We build repair machines to order, each for a single customer, and our customers are shops that rebuild worn screw conveyors and decanter scrolls. We need a robotic cell that hard-faces the flights by laser cladding while the screw turns.

1. Twenty cells a year. Customers' screws differ, so an operator must be able to reset the cell without special parts.
2. Work: up to 1,800 kg, 3.8 m long and 500 mm across the flights, often tapered, with its mass centre up to 25 mm off the axis. One end has a turned collar of 150 to 320 mm, the other a 60° centre hole. It turns at up to 35 rpm.
3. The nozzle must follow the flight's edge within 0.5 mm, to within 150 mm of either end of the work.
4. The arm carries a 20 kg tool at full reach, on an ISO 9409-1-100-6-M8 flange. We must be able to build and repair it ourselves, so complete bought robots are out.
5. A cladding head is included. It takes a fibre with a QBH plug, cooling water, powder and argon. Laser, chiller, powder feeder, control cabinet and safety enclosure stand apart.
6. Floor space: 7.5 by 2.3 m, not counting the arm's sweep. At most 4.5 t without work. It stands on ordinary concrete and is levelled on site.
7. Supply: 400 V, three-phase. Metal dust and reflected laser light are there every day, and the guides must survive them.
8. One operator loads the work with an overhead crane, with the arm out of the way. If power fails, every axis must hold.
9. We are welders and machinists. Our lathe takes pieces up to 300 mm long, and no machine here can face a frame as long as this cell.

---

**Who moves along the screw**

The flights cover up to 3.5 m of a 3.8 m screw. If the work slid past a standing arm, the floor would need 3.8 m of work plus 3.5 m of travel plus headstock and tailstock, which is over the 7.5 m allowed. A fixed arm at mid-length, 1.2 m behind the work, must reach √(1.75² + 1.2²) = 2.12 m to the nozzle. An arm of sensible size gives 2.17 m, so it would work almost straight, where small nozzle moves need large joint moves and the shoulder carries its full load. I put the arm on a floor track parallel to the bed, 1,205 mm behind the spindle. Track and spindle then run geared together, one pitch per turn, and the arm only follows the taper.

The carriage travels 4,650 mm, from x = 1,520 to 6,170 measured from the headstock's rear. At the far end the arm parks 440 mm beyond the bed, clear of the crane. At the chuck end it swings about 26° to reach the first flight.

**Turning 1.8 t that is out of balance**

A mass centre 25 mm off the axis asks 1,800 × 9.81 × 0.025 = 441 N m. A 3 kW servo of 14.3 N m drives a 25:1 gearbox and a 62/22 gear pair: 14.3 × 25 × 2.818 = 1,007 N m before losses. I rate it at 700 N m and 40 rpm.

Half the work, 8.8 kN, hangs on the jaws 284 mm ahead of the front bearing's middle, and the bearings stand 125 mm apart. The front one carries 8.8 × (284 + 125)/125 = 29 kN, plus 2 for the chuck. That calls for tapered rollers on a 100 mm seat. The spindle is 295 mm long, because the lathe takes 300.

Boring two welded walls in line would be hard for us. The bearings therefore sit in one turned cartridge. The front wall pilots it, and a loose ring steadies its tail and is screwed down wherever it lies. The headstock is jacked, swung into line with the ways, bolted, and only then dowelled.

At the other end a 60° centre under 8.8 kN is pushed back with 8.8 × tan 30° = 5.1 kN. The quill presses with 8 kN through disc springs, which have 3 mm left for the work's growth in the heat, or 46 K on 3.8 m of stainless steel. The tailstock slides by hand and four clamps hold it. With 42 kN in each stud, the toes press 42 × 21.5/47.5 = 19 kN each. Over four clamps and two faces, at a friction of 0.16, that holds 24 kN.

The bed is two 100 × 250 × 12 box beams on feet at most 1,125 mm apart. Half the work in mid-span bends them by about 0.01 mm. A cast bed would need a pattern and a large planer, so welded tube and laser-cut plate win at twenty a year.

**Straight guides on a frame nobody can plane**

The track is two 100 × 200 × 10 girders on twenty feet. I level and anchor it first, then cast a 2 mm bed of steel-filled resin under each size 35 rail, with a shoulder, against aligned straightedges. Each levelling screw has a 2.5 mm pitch above and 1.5 mm below, so a turn lifts the track by 1 mm. The range is only about 3 mm up and 2 down, and a worse floor needs packing.

A module 2 pinion of 30 teeth runs on a fixed rack: 14.3 × 10/0.030 = 4.8 kN before losses, rated at 4. Carriage and arm, about 570 kg at 0.94 m/s, bring 250 J to two buffers of 200 J each. The motor's rotor adds about 80 J and its thrust more; that sum must be finished before release. Sheet covers close the top, the carriage reaches in through side slots, rubber lips at its ends pass close over the covers, and a baffle stands between the front slot and the rack.

**An arm whose shoulder is nearly full**

The upper arm is 780 mm, the forearm 940, and the wrist reaches 1,880 from the first axis. The tool alone loads the shoulder with 20 × 9.81 × 2.015 = 395 N m. With the links and the motion I estimate 1,460 N m against the reducer's 1,500. Each kilogram at the elbow costs 7.7 N m there. So base, turntable and upper arm are ductile iron for stiffness, and the castings from the elbow outward are aluminium.

| Axis | Motor × ratio, N m | Rated | Asked |
|---|---|---|---|
| A1, A2 | 14.3 × 156 = 2,231 | 1,500 | A2 about 1,460 |
| A3 | 4.8 × 188.4 = 904 | 700 | about 590 |
| A4 | 1.27 × 108 = 137 | 100 | 58 from the tool, wrist bent square |
| A5 | 1.27 × 137 = 174 | 125 | 20 × 9.81 × 0.294 = 58 from the tool |
| A6 | 1.27 × 80 = 102 | 50 | 20 with the tool 100 mm off axis |

Cycloidal reducers with their own main bearings carry A1 to A4, and strain wave units A5 and A6. Solid reducers would force the leads outside, into dust and reflected light. The first four are therefore hollow, each with a fixed steel tube that keeps the leads off the turning shaft. An offset motor drives each through a spur pair. The wrist motors sit in the forearm, close behind the wrist, and drive by toothed belts.

The links are sand castings with up to 2° of draft and about 3 mm of stock on machined faces. Casting dies would never pay at this volume. The spur gears are hobbed and hardened, and most flat pieces are laser-cut.

**Light, water and powder at the nozzle**

The head is a stack of 6061 blocks on four tie rods, dowelled at each joint. A 125 mm collimator and a 300 mm focusing lens sit between two windows in drawers, so a dirty window changes in minutes. The nozzle is copper with a brazed water jacket. Water then runs through three of the blocks. Four screws centre the nozzle on the beam within 2 mm each way, and the powder meets it 16 mm below the tip. A laminate plate slows the heat on its way from the head to the arm.

Fibre and hoses run outside in a conduit, since the fibre must not bend tighter than a 100 mm radius. The conduit's loops are still tighter than that, and its holders are still to be designed. The slack arch to the head is too short for the wrist's farthest poses, so software limits apply while the fibre is fitted.

**Order of work**

Both frames are welded and painted, then levelled. Ways, rails, rack and carriage follow. The spindle cartridge and the arm are built on the bench, with the links' dowels and the reducers' centre gears pressed in before the two are joined. Leads are drawn in from the base, motor plug first, while the caps are off. The fibre goes in last. Covers and caps unscrew for service.

**Against the brief**

- Twenty a year, easy to reset: met. Jaws, tailstock and quill adjust, and the only special die is for the extruded edge of the track's cover.
- Work size: met. There is room for 4.28 m between jaw shoulder and centre, 570 mm from the axis down to the ways, and collars of 135 to 367 mm.
- 1,800 kg: to be tested. The bearing behind the live centre carries about 6 kN, so it is a cylindrical roller bearing with a static rating of about 22 kN. A ball bearing of the same size has 6.6, too little in hand under a load that could fall. Ahead of it the centre's shaft thins to 26 mm, where 6 kN × 50 mm give 174 MPa, reversed each turn. Fatigue at that step has still to be worked out. The jaws grip 40 mm of collar: when one jaw stands lowest, the 8.8 kN press on it with 220 N per mm, where a grip of 14 mm would take 630. The brief names no length of collar; a full screw needs 40 mm of it, turned square.
- Balance and speed: met, 441 of 700 N m, and 40 rpm.
- Reach to 150 mm from either end: met. The point near the chuck is √(580² + 1,205²) = 1,337 mm from the first axis, within its 2,174; the carriage passes the other.
- Edge within 0.5 mm: missed once a 3.8 m stainless screw warms by 8 K, since it then grows 0.5 mm. The head needs a sensor that tracks the edge, which isn't in the model yet; then to be tested.
- 20 kg at full reach: to be tested, with about 3% in hand at the shoulder by estimate; first the links must be weighed and that load summed again. The elbow reducer's 710 N m must also be confirmed by its supplier.
- Flange, own arm and QBH head: met, with six M8 on 100 mm and an inlet for argon. The fibre's run: missed, until the conduit's loops are opened to a 100 mm radius. Their path, their holders and the slack they need while A1 to A3 swing have still to be worked out, and the model has none of these.
- Floor: met, 6.64 by 1.98 m. Mass: about 4.4 t by estimate with a half-tonne screw in place, so 3.9 t without; to be weighed.
- Levelling on site: met where the floor is true to about 5 mm along the track; a worse one needs packing under the feet.
- Own machines: met on the lathe, with a 295 mm spindle. The tailstock's ways lie on unfaced beams, and nothing drawn trues them: they need shims or a resin bed like the rails'.
- 400 V: met, with 14.8 kW of motors.
- Dust and light: covers and wipers are in place on the track, their life to be tested. The tailstock's ways lie bare and must be wiped before it slides. That point stays open: the slide needs wipers and the ways a cover. The spindle's gear pair runs open under the hood, in adhesive grease.
- Loading: met. A collar over 290 mm does not pass sideways between the open jaws, so that screw is slid in lengthwise. The quill must then draw back 40 mm for the grip and 21 for the centre, 61 of its 100 mm, and the tailstock is set with the quill at least that far out. Holding without power: every servo has a brake, and the quill's screw holds by friction; to be tested.

The arm's hard stops have no buffers. After a hit at full speed, the stop with its screws, the link and the reducer must be inspected before the arm runs again. Whether they withstand it isn't shown: the blow must be calculated, and the stops and screws sized for it.

design.py (build123d, millimetres) builds the pieces and their assembly, and ends with product, the parts list, where each made piece names the folder of its shop programs. Part 1 of 6:

FILE: design.py
"""Laser cladding cell for screw flights: a six-axis arm on a floor track, beside a bed that turns the work."""

import functools
import math
from bisect import bisect
from itertools import accumulate
from types import SimpleNamespace as Sizes

from build123d import *


# ---------------------------------------------------------------- patterns


def polar(radius, angle):
    return radius * math.cos(math.radians(angle)), radius * math.sin(math.radians(angle))


def circle_of(count, diameter, start=0):
    return [polar(diameter / 2, start + k * 360 / count) for k in range(count)]


def row(count, pitch):
    return [(k - (count - 1) / 2) * pitch for k in range(count)]


def grid(us, vs):
    return [(u, v) for u in us for v in vs]


def both(*sizes):
    return [side * size for size in sizes for side in (-1, 1)]


# ---------------------------------------------------------------- standards

PITCH = {3: 0.5, 4: 0.7, 5: 0.8, 6: 1, 8: 1.25, 10: 1.5, 12: 1.75, 16: 2, 20: 2.5, 24: 3}  # ISO 261, coarse
CLEAR = {3: 3.4, 4: 4.5, 5: 5.5, 6: 6.6, 8: 9, 10: 11, 12: 13.5, 16: 17.5, 20: 22}  # ISO 273, medium
LOOSE = {10: 14, 12: 15, 16: 20, 20: 24}  # holes under washers, in pieces that are set before they are tightened
LONG_ROW = 6.6  # holes for M5 screws in rows over two metres long
SPOT = {4: 8.5, 5: 9.5, 6: 11.5, 8: 15, 10: 18, 12: 21}  # counterbores for cap screws
CAP_HEAD = {3: (5.5, 2.5), 4: (7, 3), 5: (8.5, 4), 6: (10, 5), 8: (13, 6), 10: (16, 8), 12: (18, 10), 16: (24, 14), 20: (30, 17)}
BUTTON_HEAD = {3: (5.7, 2), 4: (7.6, 2.5), 5: (9.5, 3), 6: (10.5, 4), 8: (14, 5)}
NUT_FLATS = {5: 8, 16: 24, 20: 30, 24: 36}
WASHER = {10: (10.5, 20, 2), 12: (13, 24, 2.5), 16: (17, 30, 3), 20: (21, 37, 3)}  # ISO 7089: bore, outside, thickness
LEAD_IN, PLAY, STOCK, DRAFT = 0.5, 0.04, 3, 2  # chamfer, clearance of a pilot, machining stock and draft of the castings
WIDE_PLAY = 0.12  # clearance of the arm's large pilots
SLIP = 0.03  # oversize of the reamed holes that slip over a pair of pressed dowels
EASE = 0.12  # oversize of the seat for a reducer's spigot, beside which a dowel must enter too
FACING = 1  # stock on plates that are faced after welding
PORT_THREAD, MARK = 10, 3  # depth of a grease port's thread; diameter of the dimples that mark an axis's zero
FACE_DRAFT = 1.1  # on faces that are machined
SHEET, PINION_HUB = 2, 12

# ---------------------------------------------------------------- bed

SPINDLE_Z = 950
BED = Sizes(length=5730, half=300, top=370, crease=162, low=65, tuck=10, lip=240, mid=2830)
FOOT = Sizes(d=118, sole_d=104, high=32, y=230, stud=24)
SOLE = Sizes(z=50, t=30, half=280, end=560, middle=170, feet=375)
END_SOLE_X, MID_SOLE_X = [BED.mid + x for x in both(2435)], [BED.mid + x for x in row(3, 1125)]
BEAM = Sizes(length=5500, w=100, h=250, wall=12, r=18, y=95, z=SOLE.z + SOLE.t)
BEAM_TOP, BEAM_SIDE = BEAM.z + BEAM.h, BEAM.y + BEAM.w / 2
RIB_T = 12
DECK = Sizes(w=90, t=6, z=295)
SKIN = Sizes(pitch=900, gap=1, count=6, screw_y=265, screws=both(300))
SKIN_X, RIB_X = ([BED.length / 2 + x for x in row(n, SKIN.pitch)] for n in (SKIN.count, SKIN.count + 1))
SKIN_RAIL = Sizes(length=5706, w=50, t=10)
BED_END = Sizes(length=165, bezel=36, bezel_t=4, frame_t=8, screw=80, panel_screws=grid(both(225), (116, 321)))
WAY = Sizes(length=4990, w=120, h=50, y=115, x=3070, screws=row(11, 480))
WAY_TOP = BEAM_TOP + WAY.h
TAIL_TRAY = Sizes(w=70, h=40, t=4, y=SKIN.screw_y)

# ---------------------------------------------------------------- headstock

HOOD = Sizes(length=570, top=1200, r=110, hole=256, felt=280)
HOOD_SCREWS = grid(both(178), [z + d for z in (415, 747, 1079) for d in both(8)]) + grid(both(118), (414, 638))
REAR_SCREWS = grid(both(178), (407, 739, 1071))
FRAME = Sizes(half=215, plate=30, side=20, inside=130, top=1100, bracket=10, pad_from=170, walls=(390, 495), ledge=290)
FRAME_Z = BEAM_TOP + 2 * FRAME.plate
# The headstock is levelled on four jack screws, swung into line with the ways in its wide bolt holes, shimmed, and only then dowelled
FRAME_BOLTS, FRAME_JACKS, FRAME_DOWELS = (grid(xs, both(185)) for xs in ((200, 310, 420, 530), (255, 475), [365]))
CHUCK = Sizes(x=592, d=400, length=120, grip=40, bore=130, jaw=50, jaws=(0, 120, 240), jaw_screw=195, guide=(38, 9, 17), web=22, pilot=60, screws=circle_of(6, 96, 30))
SCROLL = Sizes(d=330, bore=170, t=30, pitch=14, stroke=(-60, 56), open=42)
SPINDLE = Sizes(flange=250, access=21, land=120, rear_land=110, front=100, waist=96, rear=90, thread=85, pitch=2, seat=80, key=22, key_depth=9)
KEEPER = Sizes(d=100, t=8, screws=circle_of(3, 40, 60))
SPINDLE_AT = Sizes(flange=-32, land=-50, front=-82, waist=-173, rear=-214, thread=-242, end=-291, spigot=4)  # the lathe takes 300
CARTRIDGE = Sizes(d=180, pilot=183, flange=240, seat=-67, face=-47, nose=-36, step=-125, nipple=-135, cup=-175, cone=-207, end=-221, bore=130, press=0.04, steady=15, screws=circle_of(6, 210, 30))
SPINDLE_GEARS = Sizes(module=4, wheel=62, pinion=22, width=50, distance=168)
DRIVE_PLATE = Sizes(t=20, half=80, screws=grid(both(112), (-60, 40)))
GEARBOX = Sizes(side=120, length=185, input=125, reach=130, pilot=110, shaft=32, shaft_length=80, shoulder=8, key=10, screws=circle_of(4, 135, 45))
SPINDLE_BOX, TRACK_BOX = 25, 10  # ratios
AUGER = Sizes(collar=255, start=790, flight=905, pitch=323, t=10, turns=11.1, disc=236, end=4615, clear=700)
CENTRE_DEPTH = 21
AUGER_CORE = [(852, 105), (3560, 105), (4000, 88), (4590, 42)]  # x, radius
AUGER_RIM = [(905, 218), (3280, 218), (3650, 202), (3980, 178), (4300, 132), (4500, 114)]

# ---------------------------------------------------------------- tailstock

TAIL = Sizes(x=4865, length=436, half=220, slide=25, base=20, guide=8, stops=(-2180, 2480))
TAIL_Z = WAY_TOP + TAIL.slide + TAIL.base
TAIL_SCREWS, TAIL_STUDS = grid(both(58, 156), both(195)), grid(both(194), both(195))
SET_OVER = Sizes(pins=grid([0], both(195)), pin=10, hole=15)  # two screws bear on these pins and shift the tailstock 1.5 each way
GUSSET = Sizes(t=15, x=145, half=165, knee=528, slot=(120, 30, 776))
WEB = Sizes(t=10, y=36, cable=(-100, 540), hole=50)
PANEL = Sizes(half=127, low=613, high=852, buttons=grid(both(42), [803]), selector=(0, 756), screws=grid(both(117), (623, 842)))
BARREL = Sizes(side=100, wall=8, r=12, front=-200, rear=165, plate=10, flange=20, key_x=-100, switch_x=119, cable_x=105, cable_z=-36, screws=grid(both(36), both(36)))
QUILL = Sizes(d=70, length=230, out=35, stroke=100, sleeve=120, key_depth=5, lead=4, nut_screws=circle_of(4, 48, 45))
QUILL_DRIVE = 130
LIVE = Sizes(nose=40, seats=(30.02, 20.01), bores=(54.97, 47.01), shoulder=9, front=26, rear=70, end=84, end_room=2)  # z from the quill's nose
DISCS = Sizes(d=60, bore=20.5, free=33, fitted=27)  # 8 kN as fitted, with 3 more of travel for the work's growth in the heat
WAY_CLAMP = Sizes(w=48, t=27, toe=32, heel=(18, 25))  # with 42 kN in each stud the four hold 24 kN along the bed
TAIL_CHAIN = Sizes(w=50, h=35, r=75, link=40, bend=5225, moving=4825, fixed=3225, z=BED.top + TAIL_TRAY.t)

# ---------------------------------------------------------------- track

TRACK = Sizes(x=3845, y=1205, length=5390, half=265, end_t=10, eave=422, ridge=188, top=452, travel=(-1480, 3170))
TRACK_STATIONS = row(10, 580)
TRACK_SOLE = Sizes(t=20, length=70)
TRACK_FOOT = Sizes(length=160, w=190, t=20, anchors=grid(both(52), both(72)))
JACK = Sizes(d=20, fine=1.5, low=5, hexagon=(25, 35), top=75)  # M20 x 2.5 in the sole and M20 x 1.5 in the foot: a turn lifts the track by 1
GIRDER = Sizes(w=100, h=200, wall=10, r=15, y=212, z=SOLE.z + TRACK_SOLE.t)
GIRDER_IN, GIRDER_OUT = GIRDER.y - GIRDER.w / 2, GIRDER.y + GIRDER.w / 2
RAIL = Sizes(length=5280, w=34, h=29, z=290, seat_w=60, seat_t=18, screws=row(66, 80))  # size 35
RAIL_BED = Sizes(w=50, t=2, shoulder=5)
BLOCK = Sizes(length=112, w=70, top=55, x=both(200), screws=grid(both(25), both(25)))
SPINE = Sizes(length=5350, w=100, t=20, y=-27, z=375, post=60, tube=50, wall=5, r=8, tube_y=-35)
RACK = Sizes(module=2, teeth=800, lengths=5, side=24, pitch_y=27, pinion=30, screw_y=14, dowel=31.3)  # five matched lengths as one, with straight teeth
RACK_LENGTH = RACK.teeth * RACK.module * math.pi
RACK_SCREWS = row(8 * RACK.lengths, RACK_LENGTH / RACK.lengths / 8)
RACK_DOWELS = [x + d for x in row(RACK.lengths, RACK_LENGTH / RACK.lengths) for d in both(RACK_LENGTH / RACK.lengths / 2 - RACK.dowel)]
TRACK_DRIVE = (-100, RACK.pitch_y + RACK.pinion * RACK.module / 2)
MESH = Sizes(t=12, half=100, front=-63, back=81, screws=grid(both(82), (-9, 65)), lug=20, lug_y=96, lug_screws=both(20), push_z=8)  # from the pinion's axis
PINION_KEEPER = Sizes(d=46, t=6, screw=12, thread=28)  # on a DIN 332 centre thread
COVER = Sizes(z=445, t=3, count=5, half=186, edge_y=258, hem=383, screw_y=170, screws=row(3, 490), port=(250, 396))
COVER_X = row(COVER.count, TRACK.length / COVER.count)
BAFFLE = Sizes(t=4, h=150, y=-154, z=250, step=30)
SKIRT = Sizes(low=62, top=310, screws=grid([x + d for x in row(4, 760) for d in both(12)], [92]))
END_SCREWS = grid(both(145), (87, 319, 368)) + grid(both(232), [350])
BUFFER = Sizes(d=63, length=50, stud=20, ear=242, at=grid(both(210), [357]))
TRAY = Sizes(count=3, y=382, w=170, h=76, z=96, arms=both(580, 1160, 2320))
TRACK_CHAIN = Sizes(w=150, h=55, r=191, link=80, bend=4760, moving=3000, fixed=3960, z=TRAY.z + SHEET)
CARRIAGE = Sizes(x=3000, length=560, half=288, t=25, shelf=RAIL.z + BLOCK.top, top=492, cable_x=232, screws=row(6, 90))
CHEEK_Y = CARRIAGE.half - CARRIAGE.t / 2
WIPER_SCREWS = grid(both(120), [481]) + grid(both(CHEEK_Y), [390])
WIPER_T = 3
CHAIN_ARM_SCREWS = grid((40, 100), [385])
PEDESTAL = Sizes(d=530, t=20 - FACING, tube=250, wall=10, top=750, rib=15, rib_foot=205, rib_head=235)
BASE_BOLTS = grid(both(170), both(122)) + grid(both(122), both(170))
BASE_DOWELS = circle_of(2, 460, 45)

# ---------------------------------------------------------------- arm: x forward, y to its left, z up

A2_OUT, A2_UP, UPPER_ARM, ELBOW_OFFSET, FOREARM, HAND = 160, 490, 780, 45, 940, 150
LEAN, DIP = 4, 45
A1_RANGE, A2_RANGE, A3_RANGE = (-170, 170), (-90, 160), (-95, 85)  # A2 from upright, A3 from square to the upper arm
OVERRUN = 2  # the hard stops stand this many degrees past the ranges

# Servos with IEC flanges
SERVO_130 = Sizes(side=130, length=220, flange=14, pilot=110, circle=145, screw=8, shaft=22, shaft_length=55, key=6)
SERVO_100 = Sizes(side=100, length=130, flange=12, pilot=95, circle=115, screw=6, shaft=19, shaft_length=45, key=6)
SERVO_60 = Sizes(side=60, length=112, flange=7, pilot=50, circle=70, screw=5, shaft=14, shaft_length=30, key=5)
SERVO_PILOT, SERVO_BRAKE, SERVO_ENCODER = 3, 0.62, 0.82  # the pilot's height; where brake and encoder begin, as parts of the length

# Hollow cycloidal joints, z from the output face into the housing. A1 and A2 are large, A3 medium, A4 small
LARGE = Sizes(servo=SERVO_130, flange=260, body=214, output=186, spigot=100, rim=8, flange_from=12, seat=40, land=68, length=90, wall=160, pad=180,
              case_screw=10, case_holes=circle_of(12, 238, 15), out_screw=12, out_holes=circle_of(8, 140, 22.5), dowel=(70, 0),
              shaft=60, key=10, tube=46, seal=54, module=2, wheel=88, pinion=22, width=20, hub=38, set_screw=6, ratio=39)
MEDIUM = Sizes(servo=SERVO_100, flange=200, body=166, output=142, spigot=70, rim=2, flange_from=10, seat=30, land=62, length=65, wall=96, pad=112,
               case_screw=8, case_holes=circle_of(12, 184, 15), out_screw=10, out_holes=circle_of(6, 100, 30), dowel=(50, 0),
               shaft=48, key=8, tube=32, seal=40, module=1.5, wheel=62, pinion=26, width=15, hub=34, set_screw=5, ratio=79)
SMALL = Sizes(servo=SERVO_60, flange=146, body=118, output=100, spigot=54, rim=4, flange_from=8, seat=28, land=50, length=66, wall=94, pad=104,
              case_screw=8, case_holes=circle_of(6, 132, 30), out_screw=8, out_holes=circle_of(6, 82, 30), dowel=(39, 0),
              shaft=44, key=6, tube=30, seal=37, module=1, wheel=66, pinion=30, width=9, hub=26, set_screw=4, ratio=49)
TUBE_END = 15  # the cable tubes end past the input shafts, inside the outputs
A1_FACE, A2_FACE, A3_FACE, A4_FACE = 150, -45, -116, -618  # output faces: height, two to the side, and behind the wrist centre
A1_MOTOR, A2_MOTOR, A3_MOTOR = 160, 212, 90  # the angle at which each motor stands off its axis

BASE = Sizes(d=500, flange=22, spot=32, deck=25, drum=165, tunnel=100, tunnel_top=138, back=-250, nose=190, window=(150, 84), window_z=74, relief=(190, 100, 5))
BASE_PINS = grid(both(50), both(228))  # for the fixture
PLATE_SCREWS = grid(both(86), [BASE.window_z + z for z in both(36)])
MOTOR_SOCKET = Sizes(flange=113, body=93, opening=82, screws=grid(both(51.5), both(16)))  # heavy duty connector, size 16 B
SIGNAL_SOCKET = Sizes(flange=80, body=60, opening=48, screws=grid(both(35), both(16)))  # size 6 B
SOCKET = Sizes(w=43, opening=35, t=4, back=20, hood=72, gland=92)  # what both sizes share
BASE_SOCKETS = [(MOTOR_SOCKET, Pos(-24, BASE.window_z)), (SIGNAL_SOCKET, Pos(55, BASE.window_z) * Rot(0, 0, 90))]
SPINDLE_SOCKET, TAIL_SOCKET = (0, 450), (85, 450)  # M20 x 1.5 and size 6 B
EARTH = Sizes(lug=18, beside=(32, 30), track=(380, 72))  # a lug's length, its place from a socket, and on a tray arm
BOARD = Sizes(w=130, h=70, t=1.6, stand=70, holes=grid(both(60), both(30)), plugs=grid(row(3, 36), both(24)), feeds=grid((-22, 18), [0]))
DRUM = [(139, 5), (139, 76), (128, 100), (126, 172), (116, 183)]  # radius, z from the A1 face
SHOULDER = [(142, 5), (147, 45), (144, 100), (134, 160), (120, 183)]  # radius, z from the A2 face
GREASE_PLUGS = [(36, -90), (32, -50), (10, 95)]
A1_PORTS = [(137, 80), (126.5, 148)]  # grease inlet and outlet: radius, z from the A1 face
A3_PORTS = [Rot(0, angle, 0) * Pos(0, -36, 110) for angle in (0, -125)]
A4_PORTS = Sizes(angles=(120, 240), z=89)
A1_STOP = Sizes(t=15, w=60, finger=24, low=30, waist=(115, 158), top=195, screws=grid([0], (55, 110)), lug=(160, 190), lug_w=28, knee=185, root=128, root_w=80, root_top=220)
A2_STOP = Sizes(boss=152, reach=(152, 174), off=22.5, w=65, slope=0, high=95)
A3_STOP = Sizes(boss=131, reach=(70, 142), off=12.5, w=24, slope=30, high=112)
HARNESS = Sizes(hole=(10, 400), screws=[(75, 445), (110, 415)])  # x and z on the A2 motor's pad
COLUMN = [(40, 250, 10), (140, 215, 20), (285, 430, 20), (25, 480, 10)]  # x, z and corner radius of the turntable's column
UPPER_ROWS = [(-136, -140, -62, -132, 132, 3), (0, -190, -62, -132, 132, 3), (90, -236, -100, -112, 112, 3.2), (180, -262, -150, -92, 92, 3.6), (300, -277, -176, -82, 82, 4),
              (430, -281, -183, -77, 77, 4), (560, -274, -178, -77, 77, 4), (680, -238, -146, -84, 84, 3.4), (780, -196, -126, -92, 92, 3), (850, -170, -126, -92, 92, 3)]
UPPER_WALL = 9
LOWER_HUB = Sizes(x=0, face=A2_FACE, r=139, deep=100, floor=24, cap_y=-196, tilt=24, cap=206, mouth=162, joint=LARGE)
UPPER_HUB = Sizes(x=UPPER_ARM, face=A3_FACE, r=102, deep=55, floor=20, cap_y=-204, tilt=-20, cap=156, mouth=120, joint=MEDIUM)
ELBOW_ROWS = [(-116, -102, 48, -140, 20, (3, 3.6)), (-96, -125, 76, -162, 26, (3, 4)), (-55, -142, 100, -172, 32, (3, 4.4)), (20, -150, 120, -174, 46, (3, 4.4)), (85, -138, 132, -170, 70, (2.6, 4)),
              (150, -82, 140, -136, 92, (2.2, 2.8)), (200, -58, 146, -108, 100, (2, 2.1)), (226, -55, 145, -100, 100, (2, 2))]
ELBOW = Sizes(back=-114, seam=90, side=148.5, front=223, hub=110, bore=166, wall=4.5, post=145, lip=8, deck=(-54, 54, -22, 120), pad=152, pad_x=(115, 205), pad_screws=grid((135, 180), (-6, 24)))
ELBOW_DECK = A3_FACE + MEDIUM.pad
ELBOW_COVER_SCREWS = grid([66], (-62, 0, 62)) + grid([-66], (-15, 55))
ELBOW_RIBS = [(33, 150.5, 76), (10, 147.5, 98)]  # the middles of their crests
NECK = Sizes(d=204, front=172, room=104, case_seat=93, screws=circle_of(12, 184, 15))
FOREARM_ROWS = [(-620, -67, 67, -67, 67, 2), (-560, -67, 67, -67, 67, 2), (-450, -64, 64, -64, 64, 2), (-320, -62, 62, -62, 62, 2), (-255, -68, 74, -64, 64, 2.8),
                (-215, -73, 78, -65, 65, 3.2), (-185, -71, 78, -65, 65, 3.2), (-107, -62, 78, -65, 65, 3.2)]
FOREARM_WALL = Sizes(tube=7, root=10)  # it thickens toward the root flange, whose riser feeds it
BELT_COVER = [(-STOCK, 0, 0), (8, 3.5, 3.5), (20, 8.5, 14), (30, 16, 25), (36, 31, 37)]  # height over the joint face, and how far nose and tail have drawn in
BELT_ROOM = [(-25, 15, 15), (-STOCK, 13.5, 13.5), (6, 14, 14), (18, 15, 21), (27, 22, 30), (31.5, 32, 36)]
WRIST = Sizes(face=34, inner=72, outer=84, r=75, tail=-207, tail_r=69, cover=36, screw_seat=9, hatch=-76, motors=(-150, -215), window=(-249, -117, 31), plate=5)
WRIST_SCREWS = [(x, side * (68 + 0.03 * x)) for x in (-200, -150, -100, -50, 0) for side in (-1, 1)] + [polar(68, a) for a in both(35)] + grid([-258], both(35))
WRIST_PLUGS = Sizes(at=grid([-228], (55, 65, 75)), z=65)
PLATE_SLOTS = grid(both(14), both(38))
HATCH = Sizes(x=-212, length=84, w=76, screws=grid((-236, -188), both(30)))
WAVE = Sizes(flange=110, body=90, output=76, spigot=44, case_holes=circle_of(8, 100, 22.5), out_holes=circle_of(12, 58, 15))  # size 25 strain wave units
A5_RATIO, A6_RATIO = 120, 80
A5_UNIT = Sizes(seat=66, back=76)
A6_UNIT = Sizes(nose=34, back=82, seat=98, front=108, face=131, body=80, out_holes=circle_of(6, 48, 30), dowel=(24, 0), pinch=0.3)
PULLEY = Sizes(teeth=28, a5_teeth=32, pitch=5, flange=5.6, belt=9, belt_t=2.5, y=(91, 103))  # HTD 5M
MITRE = Sizes(module=1.5, teeth=24, face=8, back=29, bore=10)
HAND_ROWS = [(-76, -58, 50, -76, 76, 3.4), (4, -62, 58, -76, 76, 3.2), (55, -66, 66, -73, 73, 2.5), (100, -69, 69, -69, 69, 2)]
HAND_CAP = Sizes(y=-68, d=100, hole=72, screws=circle_of(4, 86, 45))
FLANGE = Sizes(d=125, pilot=63, recess=6, screws=circle_of(6, 100, 30), dowel=(50, 0))  # ISO 9409-1-100-6-M8
DRESS = Sizes(y=26, up=42, d=36, r=29, clamps=(52, 260), t=20, plate=8, foot=22, screws=grid([0], both(43)))
CONDUIT_LOOP = [((272, -190, 10), (0.1, 0.7, 0.8)), ((270, -122, 125), (0, 0.2, 1)), ((224, -100, 174), (-1, 0.4, 0)), ((150, -66, 196), (-1, 0.3, 0.8)), ((100, -48, 250), (-1, 0.35, 0.7)),
                ((30, -20, 272), (-1, 0.35, 0)), ((-32, 8, 236), (-0.2, 0.35, -1))]  # place and direction in the elbow's frame

# ---------------------------------------------------------------- cladding head, z from the A6 axis

MOUNT = Sizes(side=130, adapter=20, insulator=20, bracket=61, relief=36, ring=25.5, screws=grid(both(55), both(50)), head_screws=grid(both(15), (-33, 21)),
              dowels=circle_of(2, 110, 60), head_dowels=grid(both(15), [38]), side_screws=grid((2, 36), [50]))
HEAD = Sizes(side=86, corners=(17, 14), beam=32, lens=37, lens_seat=7.6, window_seat=3.6, groove=(35.5, 40.5), ring=1.6, socket=24, rods=grid(both(28), both(28)), dowels=grid([-10], both(34)),
             block=54, fibre_block=60, lens_plate=3, water=(-21, -30), cooler=(-21, -38), gas=(0, -40), drawer=25, slot=44, drawer_screws=both(38))
HEAD_AT = Sizes(tip=-203, cap=-168, nozzle=-108, focus=-60, drawers=(48, 133), socket=218, nut=250, plug=260)
HEAD_COVER = Sizes(w=44, h=42, screws=both(17))
CORNER_SCREWS = Sizes(block=[27], fibre_block=[11, 44])
HEAD_OUT = MOUNT.adapter + MOUNT.insulator + MOUNT.bracket + HEAD.side / 2
SPLITTER = (-34, 42)
NOZZLE = Sizes(d=88, waist=58, flats=54, neck=36, thread=52, pitch=1.5, port_z=-132, ports=4, passage=19)
POWDER = Sizes(standoff=16, inner=20, outer=25, guide=12)  # the gap's focus below the tip, its walls' angles to the beam, and its height
JACKET = Sizes(core=56, pilot=82, floor=-164, roof=-148, seam=-144, top=-141, port=36, ports=(45, 225), gap=0.08)
CENTRING = Sizes(d=50, t=20, travel=2, ledge=6, screw_z=22)

# ---------------------------------------------------------------- features

ADD, CUT = Mode.ADD, Mode.SUBTRACT
CENTRE = [(0, 0)]
ON_Z, ON_X = Plane.XY, Plane.YZ  # sketches in (x, y) and in (y, z)
ON_Y = Plane((0, 0, 0), (1, 0, 0), (0, 1, 0))  # sketches in (x, -z)
FRONT = Plane.XZ  # sketches in (x, z), toward -y


def outline(points):
    """A polygon; a third number rounds that corner."""
    with BuildSketch(mode=Mode.PRIVATE) as s:
        corners = [tuple(p[:2]) for p in points]
        area = sum(a[0] * b[1] - a[1] * b[0] for a, b in zip(corners, corners[1:] + corners[:1]))
        Polygon(*(corners if area > 0 else corners[::-1]), align=None)
        for u, v, radius in (p for p in points if len(p) == 3 and p[2]):
            fillet(s.vertices().sort_by_distance((u, v, 0))[0], radius)
    return s.sketch


def symmetric(points):
    """The corners of a right half, then their mirror image."""
    return [*points, *((-p[0], *p[1:]) for p in reversed(points))]


def rect(u0, u1, v0, v1, r=0):
    return outline([(u0, v0, r), (u1, v0, r), (u1, v1, r), (u0, v1, r)])


def centred(w, h, r=0, at=(0, 0)):
    return rect(at[0] - w / 2, at[0] + w / 2, at[1] - h / 2, at[1] + h / 2, r)


def octagon(side, corner):
    a, b = side / 2, side / 2 - corner
    return outline(symmetric([(b, -a), (a, -b), (a, b), (b, a)]))


def circles(d, at=CENTRE):
    with BuildSketch(mode=Mode.PRIVATE) as s:
        with Locations(*at):
            Circle(d / 2)
    return s.sketch


def slots(length, w, at=CENTRE, angle=0):
    with BuildSketch(mode=Mode.PRIVATE) as s:
        with Locations(*at):
            SlotOverall(length, w, rotation=angle)
    return s.sketch


def two_rounds(r, far_r, far_x):
    """Two circles and their tangents: r about the origin, and far_r at far_x to its left."""
    slant = 90 + math.degrees(math.asin((r - far_r) / -far_x))
    (x0, y0), (x1, y1) = polar(r, slant), polar(far_r, slant)
    with BuildSketch(mode=Mode.PRIVATE) as s:
        with BuildLine():
            ThreePointArc((x0, -y0), (r, 0), (x0, y0))
            Line((x0, y0), (far_x + x1, y1))
            ThreePointArc((far_x + x1, y1), (far_x - far_r, 0), (far_x + x1, -y1))
            Line((far_x + x1, -y1), (x0, -y0))
        make_face()
    return s.sketch


def folded(path, t):
    """The section of a sheet that lies to the left of path; the inside radius is t, or a corner's third number."""
    points = [Vector(*p[:2]) for p in path]
    ways = [(b - a).normalized() for a, b in zip(points, points[1:])]
    near, far = [], []
    for given, p, a, b in zip(path, points, ways[:1] + ways, ways + ways[-1:]):
        q = p + Vector(-a.Y - b.Y, a.X + b.X) * (t / (1 + a.dot(b)))
        turn, inside = a.cross(b).Z, given[2] if len(given) == 3 else t
        radii = (0, 0) if abs(turn) < 1e-6 else (inside + t, inside) if turn > 0 else (inside, inside + t)
        near.append((p.X, p.Y, radii[0]))
        far.append((q.X, q.Y, radii[1]))
    return outline(near + far[::-1])


def involute(module, teeth):
    """A 20 degree spur gear with a tooth on +x, and a twentieth of the module as backlash."""
    pitch = module * teeth / 2
    base, tip, root = pitch * math.cos(math.radians(20)), pitch + module, pitch - 1.25 * module

    def half(radius):
        roll = lambda r: math.tan(math.acos(min(base / r, 1))) - math.acos(min(base / r, 1))
        return math.degrees((math.pi / 2 - 0.05) * module / (2 * pitch) + roll(pitch) - roll(radius))

    edges, foot = [], max(base, root)
    for k in range(teeth):
        at = lambda r, side, n=k: polar(r, n * 360 / teeth + side * (half(r) + math.degrees(0.12 * max(base - r, 0) / r)))
        for side in (-1, 1):
            edges.append(Edge.make_three_point_arc(at(foot, side), at(pitch, side), at(tip, side)))
            if foot > root:
                edges.append(Edge.make_line(at(root, side), at(foot, side)))
        edges += [Edge.make_line(at(tip, -1), at(tip, 1)), Edge.make_line(at(root, 1), at(root, -1, k + 1))]
    return Face(Wire(edges))


def pad(sketch, z0, z1, on=ON_Z, mode=ADD):
    extrude(on.offset(min(z0, z1)) * sketch, abs(z1 - z0), dir=on.z_dir, mode=mode)


def pocket(sketch, z0, z1, on=ON_Z):
    pad(sketch, z0, z1, on, CUT)


def boss(d, z0, z1, at=CENTRE, on=ON_Z):
    pad(circles(d, at), z0, z1, on)


def bore(d, z0, z1, at=CENTRE, on=ON_Z):
    pocket(circles(d, at), z0, z1, on)


def turned(profile, on=ON_Z, mode=ADD, at=CENTRE):
    """Revolves a profile of (radius, z) about the normal of a plane."""
    solid = Solid.revolve((FRONT * outline(profile)).face(), 360, Axis.Z)
    add([on.location * Pos(u, v) * solid for u, v in at], mode=mode)


def stepped(start, *steps, lead=LEAD_IN, inside=False):
    """The profile of a shaft or bore from z = start through steps of (diameter, z at its end), with a lead-in on each free edge."""
    way, points, z = math.copysign(lead, steps[-1][1] - start), [(0, start)], start
    sizes = [None, *(d for d, _ in steps), None]
    for (d, end), before, after in zip(steps, sizes, sizes[2:]):
        free = lambda other: lead and (other is None or (other - d if inside else d - other) > 2 * lead)
        edge = d / 2 + (lead if inside else -lead)
        points += [(edge, z), (d / 2, z + way)] if free(before) else [(d / 2, z)]
        points += [(d / 2, end - way), (edge, end)] if free(after) else [(d / 2, end)]
        z = end
    return points + [(0, z)]


def shaft(start, *steps, on=ON_Z, lead=LEAD_IN):
    turned(stepped(start, *steps, lead=lead), on)


def seats(start, *steps, on=ON_Z, lead=LEAD_IN):
    turned(stepped(start, *steps, lead=lead, inside=True), on, CUT)


def seat(d, mouth, floor, at=CENTRE, on=ON_Z):
    """A bore with a lead-in at its mouth."""
    way = math.copysign(LEAD_IN, floor - mouth)
    turned([(0, mouth), (d / 2 + LEAD_IN, mouth), (d / 2, mouth + way), (d / 2, floor), (0, floor)], on, CUT, at)


def drill(d, mouth, floor, at=CENTRE, on=ON_Z):
    """Blind holes that end in the drill's point."""
    turned([(0, mouth), (d / 2, mouth), (d / 2, floor), (0, floor + math.copysign(0.3 * d, floor - mouth))], on, CUT, at)


def tap(d, mouth, floor, at=CENTRE, on=ON_Z):
    """Blind threads, drilled three pitches deeper."""
    way, core = math.copysign(1, floor - mouth), round(d - PITCH[d], 1)
    end = floor + way * 3 * PITCH[d]
    turned([(0, mouth), (d / 2, mouth), (d / 2, floor), (core / 2, floor), (core / 2, end), (0, end + way * 0.3 * core)], on, CUT, at)


def ream(d, mouth, floor, at=CENTRE, on=ON_Z):
    """Blind dowel holes, drilled 0.3 under and 2 deeper."""
    way, core = math.copysign(1, floor - mouth), round(d - 0.3, 1)
    turned([(0, mouth), (d / 2, mouth), (d / 2, floor), (core / 2, floor), (core / 2, floor + 2 * way), (0, floor + way * (2 + 0.3 * core))], on, CUT, at)


def port(d, depth, on):
    """A grease port whose mouth is the plane's origin: a thread for the plug, and its core drilled on into the room."""
    bore(d, 3, -PORT_THREAD, on=on)
    bore(round(d - PITCH[d], 1), -PORT_THREAD, -depth, on=on)


def zero_mark(on):
    drill(MARK, 3, -2, on=on)


def radial(angle, radius, z):
    """A plane on a round body about Z, facing outward."""
    return Plane(Rot(0, 0, angle) * Pos(radius, 0, z) * ON_X.location)


def counterbore(d, mouth, floor, end, at, on=ON_Z):
    bore(SPOT[d], mouth, floor, at, on)
    bore(CLEAR[d], floor, end, at, on)


def countersink(d, mouth, end, at):
    """For ISO 10642 heads, from above."""
    head, hole = 1.12 * d, CLEAR[d] / 2
    turned([(0, mouth), (head, mouth), (hole, mouth - head + hole), (hole, end), (0, end)], ON_Z, CUT, at)


def key_top(d, w):
    """How far a parallel key of width w reaches from the axis of a shaft d."""
    return d / 2 + min(0.4 * w, 5)


def keyway(d, w, z0, z1):
    pocket(rect(0, key_top(d, w) + 0.3, -w / 2, w / 2), z0, z1)


def key(d, w, z0, z1):
    pad(rect(d / 2 - 1.5, key_top(d, w), -w / 2 + 0.01, w / 2 - 0.01), z0, z1)


def box_tube(w, h, wall, r, length):
    pad(centred(w, h, r), -length / 2, length / 2, ON_X)
    pocket(centred(w - 2 * wall, h - 2 * wall, r - wall), -length / 2, length / 2, ON_X)


def drafted(sketch, levels, on=ON_Z, draft=DRAFT, mode=ADD):
    """A block through levels that has the sketch's outline at z = 0 and narrows away from there."""
    rim = sketch.face().outer_wire()
    wires = [on.offset(z) * (rim.offset_2d(-abs(z) * math.tan(math.radians(draft))) if z else rim) for z in levels]
    add(Solid.make_loft(wires, ruled=True), mode=mode)


def drum(profile, on, at=(0, 0)):
    """A round body through (radius, z) whose ends slope away from the parting at v = 0, so that it draws from the sand."""
    (r0, z0), (r1, z1) = profile[0], profile[-1]
    slope, far = math.copysign(math.tan(math.radians(FACE_DRAFT)), z1 - z0), max(p[0] for p in profile) + 1
    low, high = z0 - r0 * slope, z1 + r1 * slope
    with BuildPart(mode=Mode.PRIVATE) as body:
        turned([(0, low - 30 * slope), (r0, low - 30 * slope), *profile, (r1, high + 30 * slope), (0, high + 30 * slope)])
        roof = [(far, low + far * slope), (far, high - far * slope), (0, high), (-far, high - far * slope), (-far, low + far * slope), (0, low)]
        pad(outline(roof), -far, far, ON_X, Mode.INTERSECT)
    add(on.location * Pos(*at) * body.part)


# ---------------------------------------------------------------- sculpted bodies


def oval(x, y0, y1, z0, z1, n, slope):
    """The outline across X at x, widest at z = 0. n: 2 an ellipse, 6 nearly square; above and below."""
    y, half, edges = (y0 + y1) / 2, (y1 - y0) / 2, []
    for high, power in zip((z1, z0), n):
        lean = min(slope * abs(high), 0.6 * half) * min(power - 2, 1)
        turns = [k * math.pi / 400 for k in range(401)]
        rise = [abs(math.sin(t)) ** (2 / power) if 0 < k < 400 else 0 for k, t in enumerate(turns)]
        fine = [Vector(x, y + (half - lean * r) * math.copysign(abs(math.cos(t)) ** (2 / power), math.cos(t)), high * r) for t, r in zip(turns, rise)]
        run = [0, *accumulate((b - a).length for a, b in zip(fine, fine[1:]))]
        spots = [(bisect(run, s := run[-1] * k / 12) - 1, s) for k in range(1, 12)]
        points = [fine[0], *(fine[i] + (fine[i + 1] - fine[i]) * ((s - run[i]) / (run[i + 1] - run[i])) for i, s in spots), fine[-1]]
        ways = [Vector(0, -lean, way * high).normalized() * (run[-1] / 12) for way in (1, -1)]
        edges.append(Edge.make_spline(points, ways, parameters=list(range(13)), scale=False))
    return Wire(edges)


def rounded(last, near, depth):
    """Rows that close an end over depth, as a barrel about y; near is the row before the last."""
    x, y0, y1, z0, z1, n = last
    rows = []
    for f in (0.12, 0.2, 0.3, 0.4, 0.5, 0.6, 0.7, 0.8, 0.87, 0.93, 0.97, 0.99, 1):
        back = depth * (1 - math.sqrt(1 - f * f))
        share = back / (near[0] - x)
        rows.append((x + back, y0 + share * (near[1] - y0), y1 + share * (near[2] - y1), z0 * f, z1 * f, n))
    return rows


def even(rows):
    """Rows at even steps, on curves that pass through the given ones and never overshoot them."""
    flat = [(*r[:5], *(r[5] if isinstance(r[5], tuple) else (r[5], r[5]))) for r in rows]
    steps = [math.hypot(b[0] - a[0], max(abs(v - u) for u, v in zip(a[1:5], b[1:5]))) for a, b in zip(flat, flat[1:])]
    rates = [[(v - u) / h for u, v in zip(a, b)] for a, b, h in zip(flat, flat[1:], steps)]
    slopes = [rates[0], *([2 * p * q / (p + q) if p * q > 0 else 0 for p, q in zip(a, b)] for a, b in zip(rates, rates[1:])), rates[-1]]
    out, count = [], min(max(round(sum(steps) / 15), 20), 40)
    for i in range(count):
        s, k = i * sum(steps) / (count - 1), 0
        while k < len(steps) - 1 and s > steps[k]:
            s, k = s - steps[k], k + 1
        t, h = s / steps[k], steps[k]
        r = [(1 + 2 * t) * (1 - t) ** 2 * a + t * (1 - t) ** 2 * h * p + t * t * (3 - 2 * t) * b + t * t * (t - 1) * h * q for a, b, p, q in zip(flat[k], flat[k + 1], slopes[k], slopes[k + 1])]
        out.append((*r[:5], (r[5], r[6])))
    return out


def sculpted(rows, wall=0, start=None, end=None, on=ON_Z):
    """A smooth solid along X through rows (x, y0, y1, z0, z1, n); with wall, the room inside it. start, end: the depth over which that end closes."""
    if wall:
        pairs = [(rows[max(k - 1, 0)], rows[min(k + 1, len(rows) - 1)]) for k in range(len(rows))]
        rows = [(r[0], *(r[i] + wall * math.hypot(1, (b[i] - a[i]) / (b[0] - a[0])) * (1 if i % 2 else -1) for i in range(1, 5)), r[5]) for r, (a, b) in zip(rows, pairs)]
    if start:
        rows = rounded((rows[0][0] + wall, *rows[0][1:]), rows[1], start - wall) + rows[1:]
    if end:
        rows = rows[:-1] + rounded((rows[-1][0] - wall, *rows[-1][1:]), rows[-2], wall - end)[::-1]
    return Solid.make_loft([on * oval(*r, math.tan(math.radians(DRAFT))) for r in even(rows)])


# ---------------------------------------------------------------- standard parts and bought units


def hexagon(flats):
    return outline(circle_of(6, flats / math.cos(math.radians(30))))


def ring(inside, outside, z0, z1):
    with BuildPart() as p:
        boss(outside, z0, z1)
        bore(inside, z0, z1)
    return p.part


def washer(d):
    return ring(*WASHER[d][:2], 0, WASHER[d][2])


def shank(d, length):
    return [(0, -length), (d / 2 - 0.5, -length), (d / 2, 0.5 - length)]


def cap_screw(d, length):
    head, socket = CAP_HEAD[d]
    with BuildPart() as p:
        turned([*shank(d, length), (d / 2, 0), (head / 2, 0), (head / 2, 0.9 * d), (head / 2 - 0.1 * d, d), (0, d)])
        pocket(hexagon(socket), 0.45 * d, d)
    return p.part


def button_screw(d, length):
    head, socket = BUTTON_HEAD[d]
    with BuildPart() as p:
        turned([*shank(d, length), (d / 2, 0), (head / 2, 0), (0.45 * head, 0.22 * d), (0.38 * d, 0.55 * d), (0, 0.55 * d)])
        pocket(hexagon(socket), 0.15 * d, d)
    return p.part


def flat_screw(d, length):
    with BuildPart() as p:
        turned([*shank(d, length), (d / 2, -0.62 * d), (1.12 * d, 0), (0, 0)])
        pocket(hexagon(round(0.63 * d)), -0.4 * d, 0)
    return p.part


def set_screw(d, length):
    with BuildPart() as p:
        turned([*shank(d, length), (d / 2, 0), (0, 0)])
        pocket(hexagon(d / 2), -0.45 * d, 0)
    return p.part


def stud(d, length):
    with BuildPart() as p:
        turned([*shank(d, length), (d / 2, 0), (0, 0)])
    return p.part


def nut(d, height, flats=None):
    with BuildPart() as p:
        pad(hexagon(flats or NUT_FLATS[d]), 0, height)
        bore(d, 0, height)
    return p.part


def dowel(d, length):
    with BuildPart() as p:
        shaft(0, (d, length), lead=0.1 * d)
    return p.part


def spacer(d, flats, length):
    with BuildPart() as p:
        pad(hexagon(flats), 0, length)
        boss(d, 1 - 2 * d, 0)
        bore(d, length - 2.5 * d, length)
    return p.part


def anchor_head():
    """A bonded anchor with its washer and nut."""
    with BuildPart() as p:
        shaft(-TRACK_FOOT.t, (12, 0), (24, 2.5), (12, 18), lead=0)  # the rod ends where it enters the concrete
        pad(hexagon(18), 2.5, 13)
    return p.part


def grommet():
    with BuildPart() as p:
        shaft(-3, (WEB.hole + 8, 0), (WEB.hole + 0.6, WEB.t), (WEB.hole + 3, WEB.t + 3))
        bore(WEB.hole - 10, -3, WEB.t + 3)
    return p.part


def earth_lug():
    """A ring terminal whose barrel points to -x."""
    with BuildPart() as p:
        boss(10, 0, 1)
        pad(rect(-10, 0, -2.5, 2.5), 0, 1)
        pad(centred(5, 5, 2, (0, 2.5)), -EARTH.lug, -9, ON_X)
        bore(5.3, 0, 1)
    return p.part


def round_socket():
    """A panel socket with its keyed plug."""
    with BuildPart() as p:
        shaft(-10, (20, 0), (27, 22), (30, 40), (24, 66))
        pad(hexagon(30), 0, 5)
    return p.part


def heavy_socket(s):
    """A bulkhead housing with its insert, and the plug's hood and gland."""
    with BuildPart() as p:
        pad(centred(s.opening - 4, SOCKET.opening - 8, 2), -SOCKET.back, 0)
        pad(centred(s.flange, SOCKET.w, 4), 0, SOCKET.t)
        pad(centred(s.body, SOCKET.w, 6), SOCKET.t, SOCKET.hood)
        shaft(SOCKET.hood - 1, (30, SOCKET.gland))
        bore(CLEAR[4], 0, SOCKET.t, s.screws)
    return p.part


def socket_opening(s, place, z0, z1):
    pocket(centred(s.opening, SOCKET.opening, 3), z0, z1, Plane(place))
    bore(4, z0, z1, s.screws, Plane(place))


def thrust_switch():
    with BuildPart() as p:
        shaft(-31.5, (8, 14))
        pad(hexagon(13), 0, 4)
    return p.part


def grease_nipple():
    with BuildPart() as p:
        shaft(-5.5, (6, 0), (4.5, 6), (6.5, 10))
        pad(hexagon(7), 0, 3)
    return p.part


def push_button():
    with BuildPart() as p:
        shaft(-48, (20, -14), (22, 0), (30, 12), (24, 20))
    return p.part


def selector_switch():
    with BuildPart() as p:
        shaft(-48, (20, -14), (22, 0), (30, 12))
        pad(centred(8, 28, 2), 12, 28)
    return p.part


def push_fitting(thread, length, flats):
    with BuildPart() as p:
        shaft(-length, (thread, 0), (flats - 1, 13))
        pad(hexagon(flats), 0, 5)
        bore(thread - 3, -length, 13)
    return p.part


def taper_cone(bore_d, outside, width):  # the rollers are one cone
    """The inner ring of a tapered roller bearing with its rollers; the thick end is at z = width."""
    with BuildPart() as p:
        turned([(bore_d / 2, 0), (outside / 2 - 11.04, 0), (outside / 2 - 3.04, width), (bore_d / 2, width)])
    return p.part


def taper_cup(outside, width):
    with BuildPart() as p:
        turned([(outside / 2 - 11, 0), (outside / 2, 0), (outside / 2, 0.75 * width), (outside / 2 - 5, 0.75 * width)])
    return p.part


def servo_section(s):
    return octagon(s.side - 4, s.side - 4 - (s.circle - CAP_HEAD[s.screw][0] - 2) / math.sqrt(2))


def servo_stator(s):
    """Flange face at z = 0, shaft toward -z."""
    end = SERVO_BRAKE * s.length
    with BuildPart() as p:
        pad(centred(s.side, s.side, 0.08 * s.side), 0, s.flange)
        pad(servo_section(s), s.flange, end)
        shaft(-SERVO_PILOT, (s.pilot - PLAY, 1))
        bore(s.shaft + 0.06, -SERVO_PILOT, end)
        bore(s.side / 2 + 1, s.flange + 6, end - 8)
        bore(CLEAR[s.screw], 0, s.flange, motor_screws(s))
    return p.part


def servo_rotor(s):
    with BuildPart() as p:
        shaft(-s.shaft_length, (s.shaft, s.flange + 6.1), (s.side / 2, SERVO_BRAKE * s.length - 8.1), (s.shaft, SERVO_ENCODER * s.length + 6))
        key(s.shaft, s.key, 2 - s.shaft_length, -8)
        boss(0.6 * s.side, SERVO_BRAKE * s.length + 4, SERVO_BRAKE * s.length + 8)
    return p.part


def servo_brake(s):
    start = SERVO_BRAKE * s.length
    with BuildPart() as p:
        pad(servo_section(s), start, SERVO_ENCODER * s.length)
        bore(s.shaft + 1, start, s.length)
        bore(0.6 * s.side + 2, start, start + 8.3)
    return p.part


def servo_plug(s):
    """Where the lead leaves the servo's keyed plug, z along the lead."""
    return Pos(s.side / 2 + 16, 0, s.length - 18) * Rot(0, 90, 0) if s is SERVO_130 else Pos(14, 14, s.length + 7) * Rot(0, 90, 0)


def servo_encoder(s):
    start = SERVO_ENCODER * s.length
    with BuildPart() as p:
        pad(servo_section(s), start, s.length)
        chamfer(p.edges().group_by(Axis.Z)[-1], 0.03 * s.side)
        bore(s.shaft + 1, start, start + 8)
        if s is SERVO_130:
            boss(24, -20, 0, on=Plane(servo_plug(s)))
            boss(12, -20, -9, grid([0], both(22)), Plane(servo_plug(s)))
        else:
            pad(centred(15, 15, 2), -26, 0, Plane(servo_plug(s)))
    return p.part


def gear_level(j):
    return j.pad - j.servo.shaft_length + 1


def reducer_case(j):
    with BuildPart() as p:
        shaft(2, (j.body - WIDE_PLAY, j.flange_from), (j.flange, j.seat), (j.body - WIDE_PLAY, j.seat + 6), (j.body - 3.2, j.seat + 8.7), (j.body - WIDE_PLAY, j.length), lead=0.3)
        seats(2, (j.output + 0.06, 14), (j.output + 8.06, 26), (j.output + 0.06, j.length), lead=0)
        bore(j.case_screw if j is SMALL else CLEAR[j.case_screw], j.flange_from, j.seat, j.case_holes)
    return p.part


def reducer_output(j):
    """Its bore leaves the input shaft's end free, so that a sleeve backs the shaft while the centre gear is pressed on."""
    with BuildPart() as p:
        shaft(-4, (j.spigot - PLAY, 0), (j.output, 14.05), (j.output + 8, 25.95), (j.output, j.length))
        seats(-4, (j.shaft + 2, 20), (j.shaft + 0.06, 30), (j.shaft + 12.06, 40), (j.shaft + 6.06, j.length), lead=0)
        bore(8, 0, 11, [j.dowel])
        if j is SMALL:
            counterbore(j.out_screw, j.length, j.length - 11, 0, j.out_holes)
        else:
            bore(j.out_screw, 0, 2 * j.out_screw, j.out_holes)
    return p.part

def reducer_input(j):
    end = gear_level(j) + j.width
    with BuildPart() as p:
        shaft(20.5, (j.shaft, 30.05), (j.shaft + 12, 39.95), (j.shaft + 6, gear_level(j)), (j.shaft + 0.04, end + 6))
        key(j.shaft, j.key, gear_level(j), end - 1)
        seats(20.5, (j.tube + 2, end + 1), (j.seal, end + 6), lead=0)
    return p.part


def o_ring(inside, cord):
    with BuildPart() as p:
        Torus((inside + cord) / 2, cord / 2)
    return p.part


GEARBOX_MOTOR = Pos(GEARBOX.reach, 0, GEARBOX.input) * Rot(0, 90, 0)


def gearbox_case():
    """A right-angle planetary gearbox: flange face at z = 0, shaft toward -z, motor toward +x."""
    g, motor = GEARBOX, Plane(GEARBOX_MOTOR)
    with BuildPart() as p:
        pad(centred(g.side, g.side, 10), 0, 18)
        shaft(-5, (g.pilot - PLAY, 70))
        pad(centred(g.side, g.side, 6), g.input - g.side / 2, g.length)
        boss(100, g.side / 2 - g.reach - 2, -20, on=motor)
        pad(centred(SERVO_130.side, SERVO_130.side, 10), -20, 0, motor)
        seats(-5, (40.06, 20), (90.06, 50), (40.06, g.input + 21), lead=0)
        seats(0, (SERVO_130.pilot, -4), (44.06, -75), (60.06, -85), (44.06, 15 - g.reach), on=motor, lead=0)
        bore(8, 0, 18, g.screws)
        bore(8, -20, 0, motor_screws(SERVO_130), motor)
    return p.part


def gearbox_output():
    g = GEARBOX
    with BuildPart() as p:
        shaft(-g.shaft_length, (g.shaft, -g.shoulder), (40, 20.05), (90, 49.95), (40, g.input + 20))
        key(g.shaft, g.key, 3 - g.shaft_length, -14)
        bore(PINION_KEEPER.screw, -g.shaft_length, PINION_KEEPER.thread - g.shaft_length)
    return p.part


def gearbox_input():
    """In the motor's frame."""
    s = SERVO_130
    with BuildPart() as p:
        shaft(-6, (44, -75.05), (60, -84.95), (44, 21 - GEARBOX.reach))
        bore(s.shaft, -6, -s.shaft_length - 1)
        keyway(s.shaft, s.key, -6, -s.shaft_length - 1)
    return p.part


def energy_chain(c):
    """A harnessed drag chain around the middle of its bend at x = 0, with its lower run on z = 0."""

    def band(outer, inner):
        with BuildSketch(mode=Mode.PRIVATE) as s:
            with BuildLine():
                Polyline((0, c.r + outer), (c.moving - c.bend, c.r + outer), (c.moving - c.bend, c.r + inner), (0, c.r + inner))
                Polyline((0, c.r - outer), (c.fixed - c.bend, c.r - outer), (c.fixed - c.bend, c.r - inner), (0, c.r - inner))
                for radius in (outer, inner):
                    ThreePointArc((0, c.r + radius), (radius, c.r), (0, c.r - radius))
            make_face()
        return s.sketch

    middle, in_bend = c.r - c.h / 2, round(math.pi * (c.r - c.h / 2) / c.link)
    pins = [Pos(x, c.r + middle) for x in range(-c.link, c.moving - c.bend + c.link, -c.link)]
    pins += [Pos(x, c.r - middle) * Rot(0, 0, 180) for x in range(-c.link, c.fixed - c.bend + c.link, -c.link)]
    pins += [Pos(0, c.r) * Rot(0, 0, -180 * k / in_bend) * Pos(0, middle) for k in range(in_bend + 1)]
    with BuildPart() as p:
        pad(band(c.r, c.r - c.h), -c.w / 2, c.w / 2, FRONT)
        pocket(band(c.r - 5, c.r - c.h + 5), 7 - c.w / 2, c.w / 2 - 7, FRONT)
        pocket(Sketch([pin * centred(c.link / 2, c.h + 8).face() for pin in pins]), 7 - c.w / 2, c.w / 2 - 7, FRONT)
        pocket(Sketch([pin * outline([(0, 0), (2, c.h / 2 + 1), (-2, c.h / 2 + 1)]).face() for pin in pins]), -c.w / 2, c.w / 2, FRONT)
        for x, z in ((c.fixed, 0), (c.moving, 2 * c.r - c.h)):
            counterbore(5, z + c.h, z + 5, z, chain_screws(c, x - c.bend))
    return p.part


def chain_screws(c, end):
    return grid([end + 20], both(c.w / 4 - 1))


def pulley_d(teeth):
    """Over the teeth; the belt's cords lie 0.57 further out."""
    return teeth * PULLEY.pitch / math.pi - 1.14


def timing_pulley(bore_d, key_w=0, teeth=PULLEY.teeth):
    width, d = PULLEY.belt + 2, pulley_d(teeth)
    with BuildPart() as p:
        boss(d, 0, width)
        bore(3.1, 0, width, circle_of(teeth, d - 1.1))
        for z in (0, width - 0.8):
            boss(d + PULLEY.flange, z, z + 0.8)
        bore(bore_d, 0, width)
        if key_w:
            keyway(bore_d, key_w, 0, width)
        bore(4, 0, d, [(0, -width / 2)], ON_Y)
    return p.part


def belt_length(motor_x, teeth=PULLEY.teeth):
    """Along the cords, to the nearest tooth."""
    return PULLEY.pitch * round(2 * abs(motor_x) / PULLEY.pitch + (teeth + PULLEY.teeth) / 2)


def timing_belt(motor_x, teeth=PULLEY.teeth):
    r, motor_r = pulley_d(teeth) / 2, pulley_d(PULLEY.teeth) / 2
    with BuildPart() as p:
        pad(two_rounds(r + PULLEY.belt_t, motor_r + PULLEY.belt_t, motor_x), 1, 1 + PULLEY.belt)
        pocket(two_rounds(r, motor_r, motor_x), 1, 1 + PULLEY.belt)  # without its teeth
    return p.part


def mitre_gear():
    """The cone's apex is the origin; the hub points to +z."""
    m, pitch = MITRE.module, MITRE.module * MITRE.teeth / 2
    toe, slant = 1 - MITRE.face / (pitch * math.sqrt(2)), math.sqrt(0.5)
    flank = [(-1.6 * m, 0.9 * m), (-0.5 * m, 0.85 * m), (0, 0.74 * m), (0.5 * m, 0.55 * m), (m, 0.3 * m)]  # height over the pitch cone, half thickness
    heel = [Vector(pitch + h * slant, side * w, pitch - h * slant) for side in (1, -1) for h, w in flank[::side]]
    tooth = Solid.make_loft([Wire.make_polygon(heel), Wire.make_polygon([v * toe for v in heel])], ruled=True)
    root = (pitch - 1.25 * m * slant, pitch + 1.25 * m * slant)
    with BuildPart() as p:
        turned([(0, root[1] * toe * 0.98), (root[0] * toe * 0.98, root[1] * toe * 0.98), (root[0] * 1.03, root[1] * 1.03), (root[0] * 1.03, 21), (12, 21), (12, MITRE.back), (0, MITRE.back)])
        add([Rot(0, 0, k * 360 / MITRE.teeth) * tooth for k in range(MITRE.teeth)])
        bore(MITRE.bore, 0, MITRE.back)
        bore(4, 0, 13, [(0, 4 - MITRE.back)], ON_Y)
    return p.part


def a5_case():
    """The A5 unit lies along the wrist's y."""
    with BuildPart() as p:
        shaft(WRIST.face + 2, (WAVE.body - PLAY, A5_UNIT.seat), (WAVE.flange, A5_UNIT.back))
        seats(WRIST.face + 2, (WAVE.output + 0.06, 42), (WAVE.output + 6.06, 50), (WAVE.output + 0.06, 68), (25.06, A5_UNIT.back), lead=0)
        bore(CLEAR[5], A5_UNIT.seat, A5_UNIT.back, WAVE.case_holes)
    return p.part


def a5_output():
    """The 6000 bearing slides into an H7 seat; the bore behind it passes a sleeve that backs the wave generator while the 6800 is pressed in."""
    with BuildPart() as p:
        shaft(WRIST.face - 3, (WAVE.spigot - PLAY, WRIST.face), (WAVE.output, 42.05), (WAVE.output + 6, 49.95), (WAVE.output, 67.5))
        seats(WRIST.face - 3, (26.01, WRIST.face + 5), (23.5, 54), (62.06, 67.5), lead=0)
        bore(5, WRIST.face, WRIST.face + 12, WAVE.out_holes)
    return p.part


def a5_input():
    end = PULLEY.y[1] - 1
    with BuildPart() as p:
        shaft(54.1, (62, 67.9), (25, end))
        seats(54.1, (15, end - 5), (18.99, end), lead=0)
        pocket(rect(-8, 8, 12, 14), PULLEY.y[0], end)
    return p.part


def a6_case():
    """The A6 unit lies along the hand's x."""
    u = A6_UNIT
    with BuildPart() as p:
        shaft(u.nose, (36, u.back + 3), (u.body - PLAY, u.seat), (WAVE.flange, u.front), (WAVE.body - 4, u.face - 2))
        seats(u.nose, (14.06, 88), (WAVE.output - 5.94, 112), (WAVE.output + 0.06, 122), (WAVE.output - 5.94, u.face - 2), lead=0)
        bore(CLEAR[5], u.seat, u.front, WAVE.case_holes)
    return p.part


def a6_output():
    u = A6_UNIT
    with BuildPart() as p:
        shaft(88.5, (WAVE.output - 6, 112.05), (WAVE.output, 121.95), (WAVE.output - 6, u.face), (30 - PLAY, u.face + 4))
        bore(62.06, 88.5, 102)
        bore(5, u.face, u.face - 12, u.out_holes)
        bore(6, u.face, u.face - 9, [u.dowel])
    return p.part


def a6_input():
    with BuildPart() as p:
        shaft(14, (MITRE.bore, MITRE.back), (14, 88.1), (62, 101.9))
        pocket(rect(-5, 5, MITRE.bore / 2 - 0.5, 6), 14, MITRE.back)
    return p.part


def lip_seal(j):
    """Between a reducer's hollow input and the cable tube."""
    return ring(j.tube - 0.2, j.seal, gear_level(j) + j.width + 1, gear_level(j) + j.width + 6)


def gap_seal():
    """Closes the gap between a large joint's housing and its link."""
    inside, outside = LARGE.flange / 2 - 2, LARGE.flange / 2 + 9
    with BuildPart() as p:
        turned([(inside, 0.2), (outside, 0.2), (outside, LARGE.rim), (inside + 3, LARGE.rim), (inside + 3, LARGE.flange_from - 0.3), (inside, LARGE.flange_from - 0.3)])
    return p.part


# ---------------------------------------------------------------- bed

FOOT_X = sorted(MID_SOLE_X + [x + d for x in END_SOLE_X for d in row(2, SOLE.feet)])
SKIN_SCREW_X = [x + d for x in SKIN_X for d in SKIN.screws]
TRAY_SCREW_X = [x for x in SKIN_SCREW_X if x > HOOD.length]
BED_END_X = (BED_END.screw, BED.length - BED_END.screw)


def make_foot():
    with BuildPart() as p:
        turned([(0, 0), (FOOT.sole_d / 2 - 1, 0), (FOOT.sole_d / 2, 1), (FOOT.sole_d / 2, 14), (FOOT.d / 2 - 1, 14), (FOOT.d / 2, 15), (FOOT.d / 2, 26), (FOOT.d / 2 - 12, FOOT.high), (0, FOOT.high)])
        bore(FOOT.stud, 0, FOOT.high)
    return p.part


def make_sole(length, feet):
    with BuildPart() as p:
        pad(centred(length, 2 * SOLE.half, 5), 0, SOLE.t)
        bore(FOOT.stud, 0, SOLE.t, grid(feet, both(FOOT.y)))
    return p.part


def make_end_sole():
    return make_sole(SOLE.end, row(2, SOLE.feet))


def make_middle_sole():
    return make_sole(SOLE.middle, [0])
